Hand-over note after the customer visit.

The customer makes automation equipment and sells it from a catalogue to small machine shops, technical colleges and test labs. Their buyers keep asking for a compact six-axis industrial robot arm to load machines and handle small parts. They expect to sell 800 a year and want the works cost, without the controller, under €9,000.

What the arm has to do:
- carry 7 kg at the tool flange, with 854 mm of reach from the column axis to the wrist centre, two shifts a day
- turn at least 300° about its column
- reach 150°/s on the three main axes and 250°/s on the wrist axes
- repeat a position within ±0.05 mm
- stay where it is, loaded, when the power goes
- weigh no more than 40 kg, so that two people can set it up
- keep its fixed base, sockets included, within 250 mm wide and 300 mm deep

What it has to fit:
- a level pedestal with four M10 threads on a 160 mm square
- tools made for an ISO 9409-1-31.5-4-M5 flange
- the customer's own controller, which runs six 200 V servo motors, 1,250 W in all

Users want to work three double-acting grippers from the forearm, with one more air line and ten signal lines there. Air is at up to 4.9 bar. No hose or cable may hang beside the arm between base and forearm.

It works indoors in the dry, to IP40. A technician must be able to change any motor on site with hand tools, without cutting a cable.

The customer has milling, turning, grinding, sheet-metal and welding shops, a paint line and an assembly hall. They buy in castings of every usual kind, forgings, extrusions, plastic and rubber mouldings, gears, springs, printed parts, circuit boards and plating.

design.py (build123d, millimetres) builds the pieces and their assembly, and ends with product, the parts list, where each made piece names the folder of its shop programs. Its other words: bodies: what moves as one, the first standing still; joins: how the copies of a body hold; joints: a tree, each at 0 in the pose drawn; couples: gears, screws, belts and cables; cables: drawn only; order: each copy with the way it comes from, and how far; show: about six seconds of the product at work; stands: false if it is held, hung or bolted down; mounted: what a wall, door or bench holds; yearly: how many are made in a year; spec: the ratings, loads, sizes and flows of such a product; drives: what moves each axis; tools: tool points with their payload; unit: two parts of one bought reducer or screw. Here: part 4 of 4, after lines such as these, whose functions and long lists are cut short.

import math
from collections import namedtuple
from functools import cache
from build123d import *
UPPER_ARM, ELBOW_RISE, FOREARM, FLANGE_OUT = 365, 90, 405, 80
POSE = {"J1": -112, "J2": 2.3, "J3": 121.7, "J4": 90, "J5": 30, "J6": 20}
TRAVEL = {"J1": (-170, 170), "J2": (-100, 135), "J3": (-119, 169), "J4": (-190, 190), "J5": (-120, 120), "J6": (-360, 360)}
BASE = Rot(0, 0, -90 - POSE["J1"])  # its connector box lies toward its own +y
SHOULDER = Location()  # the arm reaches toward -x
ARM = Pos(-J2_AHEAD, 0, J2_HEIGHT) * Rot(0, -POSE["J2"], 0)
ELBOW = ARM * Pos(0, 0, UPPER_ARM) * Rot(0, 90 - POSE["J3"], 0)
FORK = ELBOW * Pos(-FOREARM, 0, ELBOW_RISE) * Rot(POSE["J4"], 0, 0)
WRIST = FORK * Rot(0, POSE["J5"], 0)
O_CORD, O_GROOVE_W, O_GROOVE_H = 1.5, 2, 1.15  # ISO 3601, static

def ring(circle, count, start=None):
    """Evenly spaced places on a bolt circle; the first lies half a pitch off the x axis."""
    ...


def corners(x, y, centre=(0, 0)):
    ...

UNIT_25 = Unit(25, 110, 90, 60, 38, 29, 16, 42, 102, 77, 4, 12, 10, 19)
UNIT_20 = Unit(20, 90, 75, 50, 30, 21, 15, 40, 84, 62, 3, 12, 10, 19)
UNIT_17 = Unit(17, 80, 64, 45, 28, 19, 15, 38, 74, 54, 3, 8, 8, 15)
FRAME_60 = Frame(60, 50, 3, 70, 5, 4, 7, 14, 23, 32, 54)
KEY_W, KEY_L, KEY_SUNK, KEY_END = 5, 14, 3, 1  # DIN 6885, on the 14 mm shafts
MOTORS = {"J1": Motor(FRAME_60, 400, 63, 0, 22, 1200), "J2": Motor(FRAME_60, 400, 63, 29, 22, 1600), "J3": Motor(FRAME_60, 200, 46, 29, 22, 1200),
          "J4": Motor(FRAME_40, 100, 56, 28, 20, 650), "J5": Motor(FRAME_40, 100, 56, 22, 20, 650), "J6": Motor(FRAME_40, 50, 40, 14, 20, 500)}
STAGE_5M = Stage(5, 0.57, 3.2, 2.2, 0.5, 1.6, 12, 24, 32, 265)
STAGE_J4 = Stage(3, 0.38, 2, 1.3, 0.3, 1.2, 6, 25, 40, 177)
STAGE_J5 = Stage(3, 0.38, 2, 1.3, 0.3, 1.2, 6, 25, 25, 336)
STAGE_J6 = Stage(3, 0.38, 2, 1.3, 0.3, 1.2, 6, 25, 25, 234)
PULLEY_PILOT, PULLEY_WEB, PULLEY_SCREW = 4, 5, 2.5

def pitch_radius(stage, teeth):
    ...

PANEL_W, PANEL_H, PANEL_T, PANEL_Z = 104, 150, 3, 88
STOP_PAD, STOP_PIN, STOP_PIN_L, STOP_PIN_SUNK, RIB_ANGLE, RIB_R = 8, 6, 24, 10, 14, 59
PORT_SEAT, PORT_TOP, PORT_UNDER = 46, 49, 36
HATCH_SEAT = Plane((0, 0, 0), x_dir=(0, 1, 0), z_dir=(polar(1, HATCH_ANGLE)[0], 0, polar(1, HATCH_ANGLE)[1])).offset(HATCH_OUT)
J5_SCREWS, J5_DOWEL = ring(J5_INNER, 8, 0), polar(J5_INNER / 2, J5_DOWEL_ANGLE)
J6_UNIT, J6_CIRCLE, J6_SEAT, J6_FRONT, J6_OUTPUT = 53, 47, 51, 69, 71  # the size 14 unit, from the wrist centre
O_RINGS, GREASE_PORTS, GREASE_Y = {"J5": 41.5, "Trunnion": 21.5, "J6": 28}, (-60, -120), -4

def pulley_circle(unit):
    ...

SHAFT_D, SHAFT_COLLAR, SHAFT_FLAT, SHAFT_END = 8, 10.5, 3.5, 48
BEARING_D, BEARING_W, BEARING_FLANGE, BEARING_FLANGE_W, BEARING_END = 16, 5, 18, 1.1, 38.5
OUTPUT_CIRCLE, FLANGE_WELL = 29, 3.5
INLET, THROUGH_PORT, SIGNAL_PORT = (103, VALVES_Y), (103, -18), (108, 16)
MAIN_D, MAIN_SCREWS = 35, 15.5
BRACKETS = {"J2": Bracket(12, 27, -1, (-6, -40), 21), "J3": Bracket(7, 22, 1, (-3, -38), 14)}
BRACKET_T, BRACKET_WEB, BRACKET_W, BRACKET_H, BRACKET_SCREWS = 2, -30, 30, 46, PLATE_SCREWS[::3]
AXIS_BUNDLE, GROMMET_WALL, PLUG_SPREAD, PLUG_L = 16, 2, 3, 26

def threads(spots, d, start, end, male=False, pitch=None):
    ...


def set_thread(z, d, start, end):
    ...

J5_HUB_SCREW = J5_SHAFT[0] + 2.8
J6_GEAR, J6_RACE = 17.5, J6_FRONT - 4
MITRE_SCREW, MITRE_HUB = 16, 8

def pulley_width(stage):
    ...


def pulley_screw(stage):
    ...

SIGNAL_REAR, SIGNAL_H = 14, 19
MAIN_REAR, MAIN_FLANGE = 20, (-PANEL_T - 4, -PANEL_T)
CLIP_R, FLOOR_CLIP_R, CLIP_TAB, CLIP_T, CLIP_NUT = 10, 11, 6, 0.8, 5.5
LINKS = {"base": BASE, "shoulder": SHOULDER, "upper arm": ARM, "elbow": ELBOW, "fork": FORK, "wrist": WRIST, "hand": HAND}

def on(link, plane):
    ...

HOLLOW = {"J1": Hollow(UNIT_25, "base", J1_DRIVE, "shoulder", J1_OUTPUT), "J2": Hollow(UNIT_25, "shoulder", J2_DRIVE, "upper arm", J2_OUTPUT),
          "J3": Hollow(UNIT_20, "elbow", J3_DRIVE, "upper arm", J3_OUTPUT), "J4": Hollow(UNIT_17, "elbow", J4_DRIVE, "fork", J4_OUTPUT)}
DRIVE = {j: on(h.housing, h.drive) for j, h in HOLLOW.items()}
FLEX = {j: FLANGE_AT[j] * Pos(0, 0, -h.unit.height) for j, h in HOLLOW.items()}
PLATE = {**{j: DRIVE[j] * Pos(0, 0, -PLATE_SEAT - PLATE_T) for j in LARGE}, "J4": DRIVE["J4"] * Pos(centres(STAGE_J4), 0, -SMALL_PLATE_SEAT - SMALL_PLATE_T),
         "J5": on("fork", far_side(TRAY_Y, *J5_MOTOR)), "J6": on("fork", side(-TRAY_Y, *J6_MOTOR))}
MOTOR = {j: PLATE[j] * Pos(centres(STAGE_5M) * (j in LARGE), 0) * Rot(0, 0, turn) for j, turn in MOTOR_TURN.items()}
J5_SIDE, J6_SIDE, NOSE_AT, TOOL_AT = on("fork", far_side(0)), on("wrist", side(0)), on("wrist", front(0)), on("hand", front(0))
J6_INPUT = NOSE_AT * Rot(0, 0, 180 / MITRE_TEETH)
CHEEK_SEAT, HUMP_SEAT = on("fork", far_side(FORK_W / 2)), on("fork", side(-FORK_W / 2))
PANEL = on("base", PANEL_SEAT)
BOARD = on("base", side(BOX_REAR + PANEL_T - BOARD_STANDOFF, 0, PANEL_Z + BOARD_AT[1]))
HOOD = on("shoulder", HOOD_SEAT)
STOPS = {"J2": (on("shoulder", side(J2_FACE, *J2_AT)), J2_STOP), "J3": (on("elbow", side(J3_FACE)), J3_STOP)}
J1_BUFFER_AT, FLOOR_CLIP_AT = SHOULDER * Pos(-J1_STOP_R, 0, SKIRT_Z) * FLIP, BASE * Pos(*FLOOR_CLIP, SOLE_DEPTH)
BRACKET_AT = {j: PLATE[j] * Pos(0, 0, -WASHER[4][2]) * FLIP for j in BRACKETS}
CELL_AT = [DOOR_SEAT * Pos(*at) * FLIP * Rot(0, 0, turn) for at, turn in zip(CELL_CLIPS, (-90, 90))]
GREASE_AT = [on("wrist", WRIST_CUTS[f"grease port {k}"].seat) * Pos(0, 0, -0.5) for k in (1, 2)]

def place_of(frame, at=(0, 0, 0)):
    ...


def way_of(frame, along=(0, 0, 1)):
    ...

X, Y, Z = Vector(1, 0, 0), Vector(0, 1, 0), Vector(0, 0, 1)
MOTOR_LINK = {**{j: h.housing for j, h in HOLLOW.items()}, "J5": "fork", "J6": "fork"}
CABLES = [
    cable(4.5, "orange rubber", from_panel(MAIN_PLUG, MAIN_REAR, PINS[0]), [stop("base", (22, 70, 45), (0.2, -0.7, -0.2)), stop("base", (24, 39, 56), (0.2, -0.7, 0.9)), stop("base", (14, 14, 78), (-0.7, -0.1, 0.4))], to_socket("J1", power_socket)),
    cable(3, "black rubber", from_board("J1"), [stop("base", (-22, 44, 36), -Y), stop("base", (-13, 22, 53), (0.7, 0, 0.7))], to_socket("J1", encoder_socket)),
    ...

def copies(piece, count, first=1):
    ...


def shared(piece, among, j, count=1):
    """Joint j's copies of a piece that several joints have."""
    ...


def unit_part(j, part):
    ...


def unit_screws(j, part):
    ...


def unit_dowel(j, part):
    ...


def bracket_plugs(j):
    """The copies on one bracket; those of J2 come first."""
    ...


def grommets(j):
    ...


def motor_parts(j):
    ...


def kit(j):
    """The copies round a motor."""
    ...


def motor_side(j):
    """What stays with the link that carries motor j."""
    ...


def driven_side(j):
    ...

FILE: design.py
def put(names, frame=None, along=Z, travel=40):
    names = [names] if isinstance(names, str) else names
    return {"put": names} if frame is None else {"put": names, "from": list(way_of(frame, along)), "travel": travel}


def group(name, *steps):
    return {"group": name, "steps": list(steps)}


def unit_steps(j):
    """Dowel, tube and reducer go into the driven link; the reducer's two faces get liquid sealant."""
    parts = [unit_part(j, part) for part in ("circular spline", "flexspline", "reducer seal", "wave generator")]
    return [put([unit_part(j, "cable tube"), unit_dowel(j, "flange")], FLEX[j], -Z, 90), put(parts, FLEX[j], -Z, 110), put(unit_screws(j, "flange"), FLEX[j], -Z, 70)]


def input_steps(j):
    return [put(unit_screws(j, "spline"), DRIVE[j], -Z, 200), put(unit_part(j, "pulley"), DRIVE[j], -Z, 200), put(shared("Pulley screw", HOLLOW, j, 4), DRIVE[j], -Z, 200)]


def led(name, frame, *moves):
    """A way in of several straight moves, listed from the place outward."""
    return {"put": [name], "path": [list(place_of(frame, move) - frame.position) for move in moves]}


def motor_steps(j, *path):
    """On the bench a motor gets its plate, its pulley and its slack belt. It goes in with the belt sliding onto the reducer's pulley, and is drawn along its slots
    by a spring balance, with 80 N for a 5M belt and 30 N for a 3M, while the plate is screwed down."""
    k, way = kit(j), Z if j in ("J5", "J6") else -Z
    steps = [put(k["plate"]), put([*motor_parts(j), f"{j} rotor-1"], MOTOR[j], -Z), put(k["spring washers"], MOTOR[j], -Z, 130), put(k["screws"], MOTOR[j], -Z, 130),
             put(k["key"], MOTOR[j], X), put(k["pulley"], MOTOR[j]), put(k["set screw"], MOTOR[j], X), {"put": k["belt"], "in_place": "threaded"}]
    bench = [group(f"{j} motor", *[step for step in steps if step["put"]]), led(f"@{j} motor", *(path or (PLATE[j], way * 220))), put(k["washers"], MOTOR[j], way, 200)]
    if j not in BRACKETS:
        return [*bench, put(k["plate screws"], MOTOR[j], way, 200)]
    frame = BRACKET_AT[j]
    bracket = group(f"{j} bracket", put(f"{j} harness bracket-1"), *(put(name, frame, Z, 12) for name in grommets(j)), put(bracket_plugs(j), frame))
    return [*bench, put(k["plate screws"][1:3], frame, Z, 200), bracket, put(f"@{j} bracket", frame, Z, 200), put(k["plate screws"][::3], frame, Z, 200)]


def stop_parts(j):
    return [f"{j} stop block-1", *shared("Stop dowel", STOPS, j), *copies(f"{j} stop pad", 2), *copies(f"{j} stop bolt", 2)]


def stop_steps(j):
    block, pin, *pads, first, second = stop_parts(j)
    return [put(names, STOPS[j][0]) for names in (pin, block, [first, second], pads)]


def bearing(k):
    return [f"Shaft bearing inner ring-{k}", f"Shaft bearing outer ring-{k}"]


def made(folder, material, finish, **more):
    return {"folder": folder, "material": material, "finish": finish, **more}


def bought(name, material, finish, grams, **more):
    return {"bought": name, "material": material, "finish": finish, "grams": grams, **more}


def reducer_pieces(prefix, unit, ratio, grams):
    name = f"strain wave reducer, hollow unit size {unit.size}, {ratio}:1, with crossed roller bearing"
    return {f"{prefix} circular spline": bought(name, "alloy steel 42CrMo4", "steel", round(0.3 * grams), threads=threads(ring(unit.inner, unit.screws), unit.thread, 0, 10)),
            f"{prefix} flexspline": bought(name, "alloy steel 42CrMo4", "steel", round(0.48 * grams)),
            f"{prefix} reducer seal": bought(name, "rubber NBR", "black rubber", 3),
            f"{prefix} wave generator": bought(name, "alloy steel 42CrMo4", "steel", round(0.22 * grams), threads=threads(ring(pulley_circle(unit), 4), PULLEY_SCREW, -unit.stub, 7 - unit.stub))}


def motor_pieces(j):
    m = MOTORS[j]
    torque = round(m.watts / 314, 2)
    kind = "flat " if j in ("J5", "J6") else ""
    name = f"AC servo motor 200 V {m.watts} W {torque} N m, short shaft, with absolute encoder" + (f" and {kind}24 V holding brake {torque} N m" if m.brake else "")
    brake = 0.25 * m.grams if m.brake else 0
    pieces = {f"{j} stator": bought(name, "electrical steel M400-50A", "black paint", round(0.68 * (m.grams - brake))), f"{j} rotor": bought(name, "steel C45", "steel", round(0.24 * (m.grams - brake))),
              f"{j} encoder": bought(name, "PBT-GF30", "dark red plastic", round(0.08 * (m.grams - brake)))}
    return pieces | ({f"{j} brake": bought(name, "mild steel S235", "dark grey paint", round(brake))} if m.brake else {})


def pulley_piece(stage, bore, grams, kind="flanged"):
    d = pulley_screw(stage)
    return bought(f"{kind} timing pulley {stage.pitch}M, {stage.small} teeth, bore {bore}", "aluminium 6061-T6", "aluminium", grams, threads=set_thread(pulley_width(stage) / 2, d, bore / 2 + (KEY_W - KEY_SUNK + 0.3 if stage is STAGE_5M else 0), pitch_radius(stage, stage.small) - 2))


def belt_piece(stage, grams):
    return bought(f"toothed belt {stage.length}-{stage.pitch}M-{stage.width}, {stage.pitch} mm pitch", "rubber CR", "black rubber", grams)


def hinge(name, link, moves, frame, along=Z, **more):
    return {"name": name, "type": "hinge", "on": link, "moves": moves, "at": list(frame.position), "axis": list(way_of(frame, along)), **more}


def axis(j, link, moves, frame, along=Z):
    return hinge(j, link, moves, frame, along, range=[round(end - POSE[j], 1) for end in TRAVEL[j]])


def pose(*angles, seconds=1):
    return {"move": {j: round(angle - POSE[j], 1) for j, angle in zip(POSE, angles)}, "seconds": seconds}


# The foundry delivers the castings in T6, solution treated and aged, with 165 MPa of yield at least
CAST, WHITE, COVER = "aluminium A356", "#f0eee6 paint", "#eeeadf plastic"
J5_UNIT, J6_UNIT_NAME = "strain wave reducer, flat unit size 17, 80:1, with crossed roller bearing", "strain wave reducer, size 14, 50:1, with input shaft and crossed roller bearing"
TRUNNION_BEARING_NAME, SIGNAL_SOCKET = "sealed ball bearing 6808, 40 x 52 x 7", "round signal socket, 10 poles, 24 V 2 A"
SHAFT_BEARING_NAME, PANEL_SOCKET, J1_BUFFER_NAME = "flanged ball bearing F688-2RS, 8 x 16 x 5", "round signal socket, 19 poles, 24 V 1 A", "buffer sleeve 16 x 12 x 18, 90 Shore A"
RATIOS = {"J1": -120, "J2": -120, "J3": 100, "J4": -50, "J5": -80, "J6": -50}
# N m lasting and at peak, and degrees a second: motor x belt x reducer x 0.75, or the reducer's own limit where that is lower
RATINGS = {"J1": (140, 217, 175), "J2": (140, 217, 200), "J3": (64, 107, 200), "J4": (19, 44, 300), "J5": (19, 29, 300), "J6": (6, 18, 480)}
# Screws in metal go in with thread lock, those that hold ABS covers with a nylon patch, the earth screws dry, and the gallery and grease plugs with sealant.
SCREWS = {"Cover screw": "ISO4762 M4x10", "Hatch screw": "ISO4762 M3x8", "Cheek screw": "ISO4762 M3x8", "Rail screw": "TAPPING 2.9x9.5", "Bottom screw": "ISO7380 M3x8",
          "Large flange screw": "ISO4762 M4x35", "Large spline screw": "ISO4762 M4x16", "J3 flange screw": "ISO4762 M3x35", "Small flange screw": "ISO4762 M3x30", "Small spline screw": "ISO4762 M3x16", "Pulley screw": "ISO4762 M2.5x10",
          "Motor screw": "ISO4762 M5x12", "Pulley set screw": "ISO4026 M4x6", "Plate washer": "ISO7089 M4", "Plate screw": "ISO4762 M4x16", "Small motor screw": "ISO4762 M4x10", "Small set screw": "ISO4026 M3x5",
          "Small plate washer": "ISO7089 M3", "Small plate screw": "ISO4762 M3x10", "J5 flange screw": "ISO4762 M3x16", "J5 spline screw": "ISO4762 M3x12", "Trunnion screw": "ISO4762 M3x10",
          "Nose screw": "ISO4762 M3x25", "Tool flange screw": "ISO4762 M3x10", "Tool screw": "ISO4762 M5x30", "J2 stop bolt": "ISO4762 M6x30", "J3 stop bolt": "ISO4762 M6x25", "Clip screw": "ISO7380 M4x6",
          "Valve screw": "ISO4762 M2x20", "Panel screw": "ISO7380 M4x8", "Main socket screw": "ISO7380 M3x8", "Earth screw": "ISO7380 M4x12", "Arm earth screw": "ISO7380 M4x6",
          "Earth nut": "ISO4032 M4", "Board standoff": "STANDOFF M3x20", "Board screw": "ISO7380 M3x8", "Door screw": "ISO7380 M3x5", "Cell clip screw": "ISO7380 M3x8",
          "Tool dowel": "ISO2338 5x10", **{f"{name} O-ring": f"ORING {bore}x{O_CORD}" for name, bore in O_RINGS.items()}}
WRIST_INPUTS = {"J5": ["J5 wave generator-1", "J5 shaft-1", "Wrist pulley-1", "Small set screw-4", "Small set screw-6", *copies("Shaft bearing inner ring", 2)],
                "J6": ["J6 wave generator-1", "Mitre gear-2", "Mitre shim-2", "Small set screw-8"]}
J6_CROSS = ["J6 shaft-1", "Mitre gear-1", "Mitre shim-1", "Wrist pulley-2", "Small set screw-5", "Small set screw-7", *copies("Shaft bearing inner ring", 2, 3)]
PLUG_NAMES = {"air": "Large air union", "valve air": "Air union", "signals": "Signal plug", "power": "Power plug", "encoder": "Encoder plug", "earth": "Earth plug"}
CASTINGS = dict(zip(LINKS, ("Base-1", "Shoulder-1", "Upper arm-1", "Elbow housing-1", "Forearm fork-1", "Wrist body-1")))
DRIVEN_PULLEY = {**{j: unit_part(j, "pulley") for j in HOLLOW}, "J5": "Wrist pulley-1", "J6": "Wrist pulley-2"}

product = {
    "name": "Six-axis industrial robot arm",
    "yearly": 800,
    "pieces": {
        "Base": made("base", CAST, "black paint"), "Shoulder": made("shoulder", CAST, WHITE), "Upper arm": made("upper_arm", CAST, WHITE),
        "Elbow housing": made("elbow", CAST, WHITE), "Forearm fork": made("fork", CAST, WHITE), "Wrist body": made("wrist_body", CAST, WHITE),
        "Shoulder cover": made("shoulder_cover", "ABS", COVER), "J2 cover": made("j2_cover", "ABS", COVER), "J3 cover": made("j3_cover", "ABS", COVER),
        "Elbow cover": made("elbow_cover", "ABS", COVER), "Hatch cover": made("hatch_cover", "ABS", COVER), "Cheek cover": made("cheek_cover", "ABS", COVER), "Hump cover": made("hump_cover", "ABS", COVER),
        "Nose ring": made("nose_ring", "steel C45", "blackened steel"), "Tool flange": made("tool_flange", "steel C45", "steel"), "Tool block": made("tool_block", "aluminium 6061-T6", "aluminium"),
        "Side rail": made("side_rail", "steel DC01", "zinc steel"), "Bottom plate": made("bottom_plate", "steel DC01", "zinc steel"), "Connector panel": made("connector_panel", "steel DC01", "zinc steel"),
        "Large pulley": made("large_pulley", "aluminium 6061-T6", "aluminium"), "J3 pulley": made("j3_pulley", "aluminium 6061-T6", "aluminium"), "J4 pulley": made("j4_pulley", "aluminium 6061-T6", "aluminium"),
        "Large cable tube": made("large_cable_tube", "aluminium 6061-T6", "aluminium"), "J3 cable tube": made("j3_cable_tube", "aluminium 6061-T6", "aluminium"), "J4 cable tube": made("j4_cable_tube", "aluminium 6061-T6", "aluminium"),
        "Motor plate": made("motor_plate", "mild steel S235", "zinc steel"), "Small motor plate": made("small_motor_plate", "mild steel S235", "zinc steel"),
        "J5 shaft": made("j5_shaft", "steel C45", "steel"), "J6 shaft": made("j6_shaft", "steel C45", "steel"), "J5 bearing housing": made("j5_housing", "steel C45", "steel"), "Trunnion": made("trunnion", "steel C45", "steel"),
        "Battery door": made("battery_door", "steel DC01", "zinc steel"), "J2 stop block": made("j2_stop", "mild steel S235", "zinc steel"), "J3 stop block": made("j3_stop", "mild steel S235", "zinc steel"),
        "J2 harness bracket": made("j2_bracket", "steel DC01", "zinc steel"), "J3 harness bracket": made("j3_bracket", "steel DC01", "zinc steel"),
        "Port plate": made("port_plate", "aluminium 6061-T6", WHITE), "Encoder board": made("encoder_board", "FR4", "green plastic"),
        **reducer_pieces("Large", UNIT_25, -RATIOS["J1"], 2100), **reducer_pieces("J3", UNIT_20, 100, 1380), **reducer_pieces("J4", UNIT_17, 50, 1000),
        "J5 circular spline": bought(J5_UNIT, "alloy steel 42CrMo4", "steel", 150, threads=threads(J5_SCREWS, 3, 0, 6.5)), "J5 flexspline": bought(J5_UNIT, "alloy steel 42CrMo4", "steel", 230),
        "J5 reducer seal": bought(J5_UNIT, "rubber NBR", "black rubber", 1), "J5 wave generator": bought(J5_UNIT, "alloy steel 42CrMo4", "steel", 55, threads=set_thread(J5_HUB_SCREW, 3, SHAFT_D / 2, 8.5)),
        "J6 circular spline": bought(J6_UNIT_NAME, "alloy steel 42CrMo4", "blackened steel", 230), "J6 wave generator": bought(J6_UNIT_NAME, "alloy steel 42CrMo4", "steel", 55),
        "J6 flexspline": bought(J6_UNIT_NAME, "alloy steel 42CrMo4", "steel", 65, threads=threads(ring(OUTPUT_CIRCLE, 12), 3, J6_OUTPUT, J6_OUTPUT - 6.5)),
        **{name: piece for j in MOTORS for name, piece in motor_pieces(j).items()},
        "Motor pulley": pulley_piece(STAGE_5M, FRAME_60.shaft, 40), "Small pulley": pulley_piece(STAGE_J5, SHAFT_D, 9), "Wrist pulley": pulley_piece(STAGE_J5, SHAFT_D, 8, "plain"),
        "Main belt": belt_piece(STAGE_5M, 12), "J4 belt": belt_piece(STAGE_J4, 3), "J5 belt": belt_piece(STAGE_J5, 5), "J6 belt": belt_piece(STAGE_J6, 4),
        "Mitre gear": bought("mitre gear, module 1, 20 teeth, hardened, bore 8", "case-hardening steel 16MnCr5", "steel", 16, threads=set_thread(MITRE_SCREW, 3, SHAFT_D / 2, MITRE_HUB)),
        "Trunnion bearing inner ring": bought(TRUNNION_BEARING_NAME, "bearing steel 100Cr6", "steel", 15), "Trunnion bearing outer ring": bought(TRUNNION_BEARING_NAME, "bearing steel 100Cr6", "steel", 18),
        "Shaft bearing inner ring": bought(SHAFT_BEARING_NAME, "bearing steel 100Cr6", "steel", 1.5), "Shaft bearing outer ring": bought(SHAFT_BEARING_NAME, "bearing steel 100Cr6", "steel", 3),
        "Motor key": bought("parallel key DIN 6885 A 5 x 5 x 14", "steel C45", "steel", 2.5), "Small motor washer": bought("spring lock washer DIN 7980 M4", "steel C45", "blackened steel", 0.2),
        "Mitre shim": bought("shim ring DIN 988 8 x 14 x 0.2, picked for 0.05 of backlash", "spring steel", "steel", 0.2),
        "J1 buffer": bought(J1_BUFFER_NAME, "rubber NBR", "black rubber", 2), "J1 stop pin": bought("hardened dowel pin ISO 8734 12 x 45", "bearing steel 100Cr6", "steel", 40),
        "Large dowel": bought("diamond locating pin 4 x 10", "bearing steel 100Cr6", "steel", 0.8), "Small dowel": bought("diamond locating pin 3 x 8", "bearing steel 100Cr6", "steel", 0.4),
        "Stop dowel": bought("hardened dowel pin ISO 8734 6 x 24", "bearing steel 100Cr6", "steel", 5),
        **{f"{j} stop pad": bought(f"buffer pad {place.width - 1} x {place.height - 2} x {STOP_PAD}, 90 Shore A", "rubber NBR", "black rubber", 1.8) for j, (_, place) in STOPS.items()},
        "Deck plug": bought("blanking plug for a 6.6 mm hole", "rubber NBR", "black rubber", 0.4), "Harness clip": bought("cushioned steel P-clip 20 mm", "steel DC01", "zinc steel", 5),
        **{name: bought(f"split cable grommet {bore} x {bore + 2 * GROMMET_WALL} x {BRACKET_T}", "rubber NBR", "black rubber", 1.5) for name, bore in [("Axis grommet", AXIS_BUNDLE), *((f"{j} grommet", b.bundle) for j, b in BRACKETS.items())]},
        "Backup cell": bought("lithium cell ER14505 3.6 V with leads and plug", "stainless steel 304", "#7a3fa0 plastic", 19),
        "Cell clip": bought("cushioned steel P-clip 14.5 mm with M3 nut", "steel DC01", "zinc steel", 5, threads=threads([(0, 0)], 3, 0, CLIP_NUT)),
        "Floor clip": bought("cushioned steel P-clip 22 mm with M3 nut", "steel DC01", "zinc steel", 7, threads=threads([(0, 0)], 3, 0, CLIP_NUT)),
        "Harness bush": bought("split cable grommet 27 x 14 x 4", "rubber NBR", "black rubber", 2), "Earth terminal": bought("crimp ring terminal M4", "copper", "nickel", 0.8),
        "Large air union": bought("snap-in push-in union, 6 mm tube", "PBT-GF30", "light grey plastic", 3), "Air union": bought("snap-in push-in union, 4 mm tube", "PBT-GF30", "light grey plastic", 2),
        "Signal plug": bought("keyed snap-in plug and socket, 19 poles, 24 V 1 A", "PBT-GF30", "black plastic", 4), "Power plug": bought("keyed snap-in plug and socket, 6 poles, 250 V 5 A", "PBT-GF30", "black plastic", 3),
        "Encoder plug": bought("keyed snap-in plug and socket, 6 poles, 24 V 1 A", "PBT-GF30", "black plastic", 2), "Earth plug": bought("snap-in plug and socket, 1 pole, 16 A", "PBT-GF30", "green plastic", 1),
        "Air fitting": bought("push-in fitting M5, 4 mm tube", "brass C360", "dark grey plastic", 3, threads=threads([(0, 0)], 5, 0, -3.2, True)),
        "Large air fitting": bought("push-in fitting M5, 6 mm tube", "brass C360", "dark grey plastic", 4, threads=threads([(0, 0)], 5, 0, -3.2, True)),
        **dict.fromkeys(("Gallery plug", "Grease plug"), bought("blanking plug M5", "brass C360", "nickel", 0.5, threads=threads([(0, 0)], 5, 0, -4, True))),
        "Solenoid valve": bought("double solenoid valve 5/2, 10 mm, 24 V 0.5 W", "PBT-GF30", "light grey plastic", 25),
        "Signal socket": bought(SIGNAL_SOCKET, "zinc", "black paint", 22, threads=threads([(0, 0)], 14, 0, -SIGNAL_REAR, True)), "Signal socket insert": bought(SIGNAL_SOCKET, "PBT-GF30", "#2a86d8 plastic", 2),
        "Panel socket": bought(PANEL_SOCKET, "zinc", "black paint", 22, threads=threads([(0, 0)], 14, -PANEL_T, SIGNAL_H, True)), "Panel socket insert": bought(PANEL_SOCKET, "PBT-GF30", "#2a86d8 plastic", 2),
        "Socket nut": bought("thin nut M14 x 1", "brass C360", "nickel", 3, threads=threads([(0, 0)], 14, 0, 3)),
        "Main socket": bought("round motor and encoder socket, 56 poles, 250 V 13 A", "zinc", "nickel", 110, threads=threads(corners(MAIN_SCREWS, MAIN_SCREWS), 3, *MAIN_FLANGE[::-1])),
        **{name: bought(f"bulkhead push-in union M12 x 1, {tube} mm tube", "brass C360", "nickel", 14, threads=threads([(0, 0)], 12, 0, -17, True)) for name, tube in (("Air inlet", 6), ("Valve air inlet", 4))},
        "Air inlet nut": bought("thin nut M12 x 1", "brass C360", "nickel", 1.4, threads=threads([(0, 0)], 12, 0, 3)),
        **{name: {"bought": size} for name, size in SCREWS.items()}, "Port plate screw": {"bought": "ISO7380 M3x8", "finish": "stainless steel"}},
    "bodies": {
        "base": ["Base-1"],
        "shoulder": ["Shoulder-1", "Shoulder cover-1", *copies("Cover screw", 4), "J1 stop pin-1", "J1 buffer-1", *stop_parts("J2"), *driven_side("J1"), *motor_side("J2")],
        "upper arm": ["Upper arm-1", "J2 cover-1", "J3 cover-1", *copies("Cover screw", 6, 5), *copies("Harness clip", 2), *copies("Clip screw", 2), "Earth terminal-2", "Arm earth screw-1", *driven_side("J2"), *driven_side("J3")],
        "elbow": ["Elbow housing-1", "Elbow cover-1", *copies("Cover screw", 4, 11), "Hatch cover-1", *copies("Hatch screw", 3), *stop_parts("J3"), *motor_side("J3"), *motor_side("J4")],
        "fork": ["Forearm fork-1", "Cheek cover-1", "Hump cover-1", *copies("Cheek screw", 8), "Side rail-1", *copies("Rail screw", 2), "Harness bush-1", *driven_side("J4"), *motor_side("J5"), *motor_side("J6"),
                 "J5 circular spline-1", "J5 bearing housing-1", "J5 O-ring-1", "Small dowel-7", *copies("J5 spline screw", 8), *copies("Shaft bearing outer ring", 2), "Trunnion bearing outer ring-1", "Port plate-1", *copies("Port plate screw", 4),
                 *copies("Air fitting", 7), *copies("Large air fitting", 2), "Gallery plug-1", *copies("Solenoid valve", 3), *copies("Valve screw", 6), "Signal socket-1", "Signal socket insert-1"],
        "wrist": ["Wrist body-1", "J5 flexspline-1", *copies("J5 flange screw", 8), "Trunnion-1", *copies("Trunnion screw", 4), "Trunnion bearing inner ring-1", *copies("Shaft bearing outer ring", 2, 3),
                  "J6 circular spline-1", "Nose ring-1", *copies("Nose screw", 6), "J5 reducer seal-1", "Trunnion O-ring-1", "J6 O-ring-1", *copies("Grease plug", 2), *copies("Small dowel", 2, 5)],
        "hand": ["Tool flange-1", "J6 flexspline-1", *copies("Tool flange screw", 6), "Tool block-1", "Tool dowel-1", *copies("Tool screw", 4)],
        **{f"{j} input": [unit_part(j, "wave generator"), unit_part(j, "pulley"), *shared("Pulley screw", HOLLOW, j, 4)] for j in HOLLOW},
        **{f"{j} input": names for j, names in WRIST_INPUTS.items()}, "J6 cross shaft": J6_CROSS,
        **{f"{j} rotor": [f"{j} rotor-1", *kit(j)["key"], *kit(j)["pulley"], *kit(j)["set screw"]] for j in MOTORS}},
    "joins": [*[[f"Shaft bearing inner ring-{k}", "J5 shaft-1" if k < 3 else "J6 shaft-1", "press"] for k in range(1, 5)],
              *[[pad, f"{j} stop block-1", "glue"] for j in STOPS for pad in copies(f"{j} stop pad", 2)], ["Harness bush-1", "Forearm fork-1", "press"],
              ["Trunnion bearing inner ring-1", "Trunnion-1", "press"], ["J1 stop pin-1", "Shoulder-1", "press"], ["J1 buffer-1", "J1 stop pin-1", "press"],
              ["Stop dowel-1", "Shoulder-1", "press"], ["Stop dowel-2", "Elbow housing-1", "press"], *[[name, "Base-1", "press"] for name in copies("Deck plug", 4)],
              *[[name, CASTINGS[link], "press"] for j, h in HOLLOW.items() for name, link in ((unit_part(j, "cable tube"), h.driven), (unit_dowel(j, "flange"), h.driven), (unit_dowel(j, "spline"), h.housing))],
              *[[name, CASTINGS[link], "press"] for name, link in zip(copies("Small dowel", 3, 5), ("wrist", "wrist", "fork"))],
              *[[name, f"{j} harness bracket-1", "snap"] for j in BRACKETS for name in bracket_plugs(j)], *[[f"Backup cell-{k}", f"Cell clip-{k}", "clamp"] for k in (1, 2)],
              *[[name, "Connector panel-1", "press"] for name in copies("Board standoff", 4)]],  # the standoffs are self-clinching
    "joints": [axis("J1", "base", "shoulder", DRIVE["J1"]), axis("J2", "shoulder", "upper arm", DRIVE["J2"]), axis("J3", "upper arm", "elbow", DRIVE["J3"]),
               axis("J4", "elbow", "fork", DRIVE["J4"], -Z), axis("J5", "fork", "wrist", J5_SIDE), axis("J6", "wrist", "hand", TOOL_AT * Pos(0, 0, J6_RACE), -Z),
               *[hinge(f"{j} input", h.housing, f"{j} input", DRIVE[j], -Z if j == "J4" else Z) for j, h in HOLLOW.items()],
               hinge("J5 input", "fork", "J5 input", J5_SIDE * Pos(0, 0, BEARING_END)), hinge("J6 input", "wrist", "J6 input", J6_INPUT * Pos(0, 0, J6_SEAT), -Z),
               hinge("J6 cross shaft", "wrist", "J6 cross shaft", J6_SIDE * Pos(0, 0, BEARING_END)),
               *[hinge(f"{j} rotor", MOTOR_LINK[j], f"{j} rotor", MOTOR[j], -Z if j == "J4" else Z) for j in MOTORS]],

    "couples": [*[{"follows": f"{j} input", "drive": j, "ratio": ratio, "between": [unit_part(j, "wave generator"), unit_part(j, "flexspline")], "unit": True} for j, ratio in RATIOS.items()],
                # Moving J5 rolls the mitre gears on each other and turns J6 by a fiftieth as much, which the controller makes up for; that is left out here
                {"follows": "J6 cross shaft", "drive": "J6 input", "ratio": 1, "between": ["Mitre gear-1", "Mitre gear-2"]},
                *[{"follows": f"{j} rotor", "drive": "J6 cross shaft" if j == "J6" else f"{j} input", "between": [*kit(j)["pulley"], DRIVEN_PULLEY[j]], "belt": kit(j)["belt"][0]} for j in MOTORS]],
    "drives": [{"joint": j, "by": [f"{j} stator-1", f"{j} rotor-1"], "rated": rated, "peak": peak, "speed": speed, "brake": bool(MOTORS[j].brake), **({"with": "J5"} if j == "J6" else {})} for j, (rated, peak, speed) in RATINGS.items()],
    "tools": [{"on": "Tool flange-1", "at": list(place_of(TOOL_AT, (0, 0, FLANGE_OUT))), "payload_kg": 7}],
    "cables": CABLES,
    "order": [
        put("Base-1"), put([unit_dowel("J1", "spline"), *copies("Deck plug", 4)], BASE),
        group("shoulder", put("Shoulder-1"), put("J1 stop pin-1", J1_BUFFER_AT), put("J1 buffer-1", J1_BUFFER_AT), put(unit_dowel("J2", "spline"), DRIVE["J2"]), *stop_steps("J2"), *unit_steps("J1")),
        put("@shoulder", BASE, Z, 120), *input_steps("J1"), *motor_steps("J1", PLATE["J1"], (0, 0, -25), (-8, 0, 0), (0, 0, -195)),
        group("upper arm", put("Upper arm-1"), *unit_steps("J2"), *unit_steps("J3"), put(copies("Harness clip", 2), ARM, -Y, 60), put(copies("Clip screw", 2), ARM, -Y, 60),
              put("Earth terminal-2", ARM, -Y, 60), put("Arm earth screw-1", ARM, -Y, 60)),
        put("@upper arm", ARM, -Y, 120), *input_steps("J2"), *motor_steps("J2"),
        group("elbow", put("Elbow housing-1"), *(put(unit_dowel(j, "spline"), DRIVE[j], Z, 60) for j in ("J3", "J4")), *stop_steps("J3")),
        put("@elbow", ELBOW, Y, 80), *input_steps("J3"),
        group("fork", put("Forearm fork-1"), put("Harness bush-1", FORK, X), *unit_steps("J4")),
        put("@fork", ELBOW, -X, 100), *input_steps("J4"), *motor_steps("J4", ELBOW, (14, 0, 0), (76, 0, -80), (0, 140, 0)), *motor_steps("J3"),
        group("J6 unit", put(["J6 circular spline-1", "J6 flexspline-1", "J6 wave generator-1"]), put("Mitre shim-2", J6_INPUT, -Z), put("Mitre gear-2", J6_INPUT, -Z), put("Small set screw-8", J6_INPUT, X)),
        group("wrist", put("Wrist body-1"), put("Small dowel-5", WRIST, Y), put(["J5 circular spline-1", "J5 flexspline-1", "J5 reducer seal-1"], WRIST, Y), put(copies("J5 flange screw", 8), WRIST, Y),
              put(["Small dowel-6", "J6 O-ring-1"], NOSE_AT), put("@J6 unit", NOSE_AT, Z, 70),
              put("Nose ring-1", NOSE_AT), put(copies("Nose screw", 6), NOSE_AT), put("Tool flange-1", NOSE_AT), put(copies("Tool flange screw", 6), NOSE_AT)),
        put("@wrist", FORK, -X, 110), put("Small dowel-7", J5_SIDE),
        # Each wrist shaft stands with its collar on the anvil: one bearing is pressed on, the housing slides over it, and the other is pressed on by its inner ring.
        group("J5 input", put("J5 shaft-1"), put(bearing(1), J5_SIDE), put("J5 bearing housing-1", J5_SIDE), put(bearing(2), J5_SIDE), put("J5 O-ring-1", J5_SIDE, -Z),
              put("J5 wave generator-1", J5_SIDE, -Z), put("Small set screw-6", J5_SIDE, X), put("Wrist pulley-1", J5_SIDE), put("Small set screw-4", J5_SIDE, X)),
        put("@J5 input", J5_SIDE, Z, 50), put(copies("J5 spline screw", 8), J5_SIDE),
        group("trunnion", put("Trunnion-1"), put(["Trunnion bearing inner ring-1", "Trunnion bearing outer ring-1"], J6_SIDE, -Z), put("Trunnion O-ring-1", J6_SIDE, -Z)),
        group("cross shaft", put("J6 shaft-1"), put(bearing(3), J6_SIDE), put("@trunnion", J6_SIDE), put(bearing(4), J6_SIDE),
              put("Mitre shim-1", J6_SIDE, -Z), put("Mitre gear-1", J6_SIDE, -Z), put("Small set screw-7", J6_SIDE, X)),
        put("@cross shaft", J6_SIDE, Z, 50), put(copies("Trunnion screw", 4), J6_SIDE), put("Wrist pulley-2", J6_SIDE), put("Small set screw-5", J6_SIDE, X),
        *(put(f"Grease plug-{k + 1}", place) for k, place in enumerate(GREASE_AT)), *motor_steps("J5"), *motor_steps("J6"),
        group("port plate", put("Port plate-1"), put("Gallery plug-1", FORK, -X), *[put(name, FORK, -Z) for name in copies("Solenoid valve", 3)], put(copies("Valve screw", 6), FORK, -Z),
              put([*copies("Air fitting", 6), "Large air fitting-1"], FORK), put(["Air fitting-7", "Large air fitting-2"], FORK, -Z), put(["Signal socket-1", "Signal socket insert-1"], FORK)),
        put("@port plate", FORK, Z, 50), put(copies("Port plate screw", 4), FORK),
        group("panel", put("Connector panel-1"), put(copies("Board standoff", 4), PANEL), put("Earth terminal-1", PANEL, -Z), put("Earth screw-1", PANEL, -Z), put("Earth nut-1", PANEL), put("Earth nut-2", PANEL),
              put("Main socket-1", PANEL, -Z), put(copies("Main socket screw", 4), PANEL),
              put(["Panel socket-1", "Panel socket insert-1"], PANEL, -Z), put("Socket nut-1", PANEL), put(["Air inlet-1", "Valve air inlet-1"], PANEL), put(copies("Air inlet nut", 2), PANEL, -Z),
              put("Encoder board-1", BOARD), put(copies("Board screw", 4), BOARD)),
        put("@panel", PANEL), put(copies("Panel screw", 6), PANEL),
        group("door", put("Battery door-1"), put(copies("Cell clip", 2), PANEL, -Z), *(put(f"Backup cell-{k + 1}", place, Y, 60) for k, place in enumerate(CELL_AT)), put(copies("Cell clip screw", 2), PANEL)),
        put("@door", PANEL), put(copies("Door screw", 2), PANEL),
        group("bottom plate", put("Bottom plate-1"), put("Floor clip-1", BASE), put("Bottom screw-6", BASE, -Z)), put("@bottom plate", BASE, -Z), put(copies("Bottom screw", 5), BASE, -Z),
        led("Shoulder cover-1", SHOULDER, (0, 59, 0), (0, 0, 170)), put(["J2 cover-1", "J3 cover-1"], ARM, -Y), put(copies("Cover screw", 4), HOOD, -Z, 90), put(copies("Cover screw", 6, 5), ARM, -Y),
        put("Elbow cover-1", ELBOW, Y, 60), put(copies("Cover screw", 4, 11), ELBOW, Y, 60), put("Hatch cover-1", on("elbow", HATCH_SEAT)), put(copies("Hatch screw", 3), on("elbow", HATCH_SEAT)),
        put("Cheek cover-1", CHEEK_SEAT), put(copies("Cheek screw", 4), CHEEK_SEAT), put("Hump cover-1", HUMP_SEAT), put(copies("Cheek screw", 4, 5), HUMP_SEAT),
        put("Side rail-1", HUMP_SEAT), put(copies("Rail screw", 2), HUMP_SEAT), put("Tool dowel-1", TOOL_AT), put("Tool block-1", TOOL_AT), put(copies("Tool screw", 4), TOOL_AT, Z, 50)],
    "show": [pose(-112, 38, 92, 0, -50, 0), pose(-112, 50, 96, 0, -34, 0, seconds=0.6), pose(-112, 20, 80, 0, -80, 0, seconds=0.7), pose(62, 30, 70, 0, -80, 180, seconds=1.6),
             pose(62, 52, 64, -60, -55, 180, seconds=0.8), pose(*POSE.values(), seconds=1.6)],
    "stands": False, "mounted": ["Base-1"],
    "spec": {"grams": 36100, "volts": 200, "watts": 1250, "ip": 40, "mates": [["Tool flange-1", "PCD 31.5"], ["Base-1", "holes 160"]],
             "flows": [{"of": "air", "bar": 4.9, "in": list(place_of(FORK, (*THROUGH_PORT, PORT_UNDER - 10))), "out": list(place_of(FORK, (*THROUGH_PORT, PORT_TOP + 10))), "bore": 2}]}}
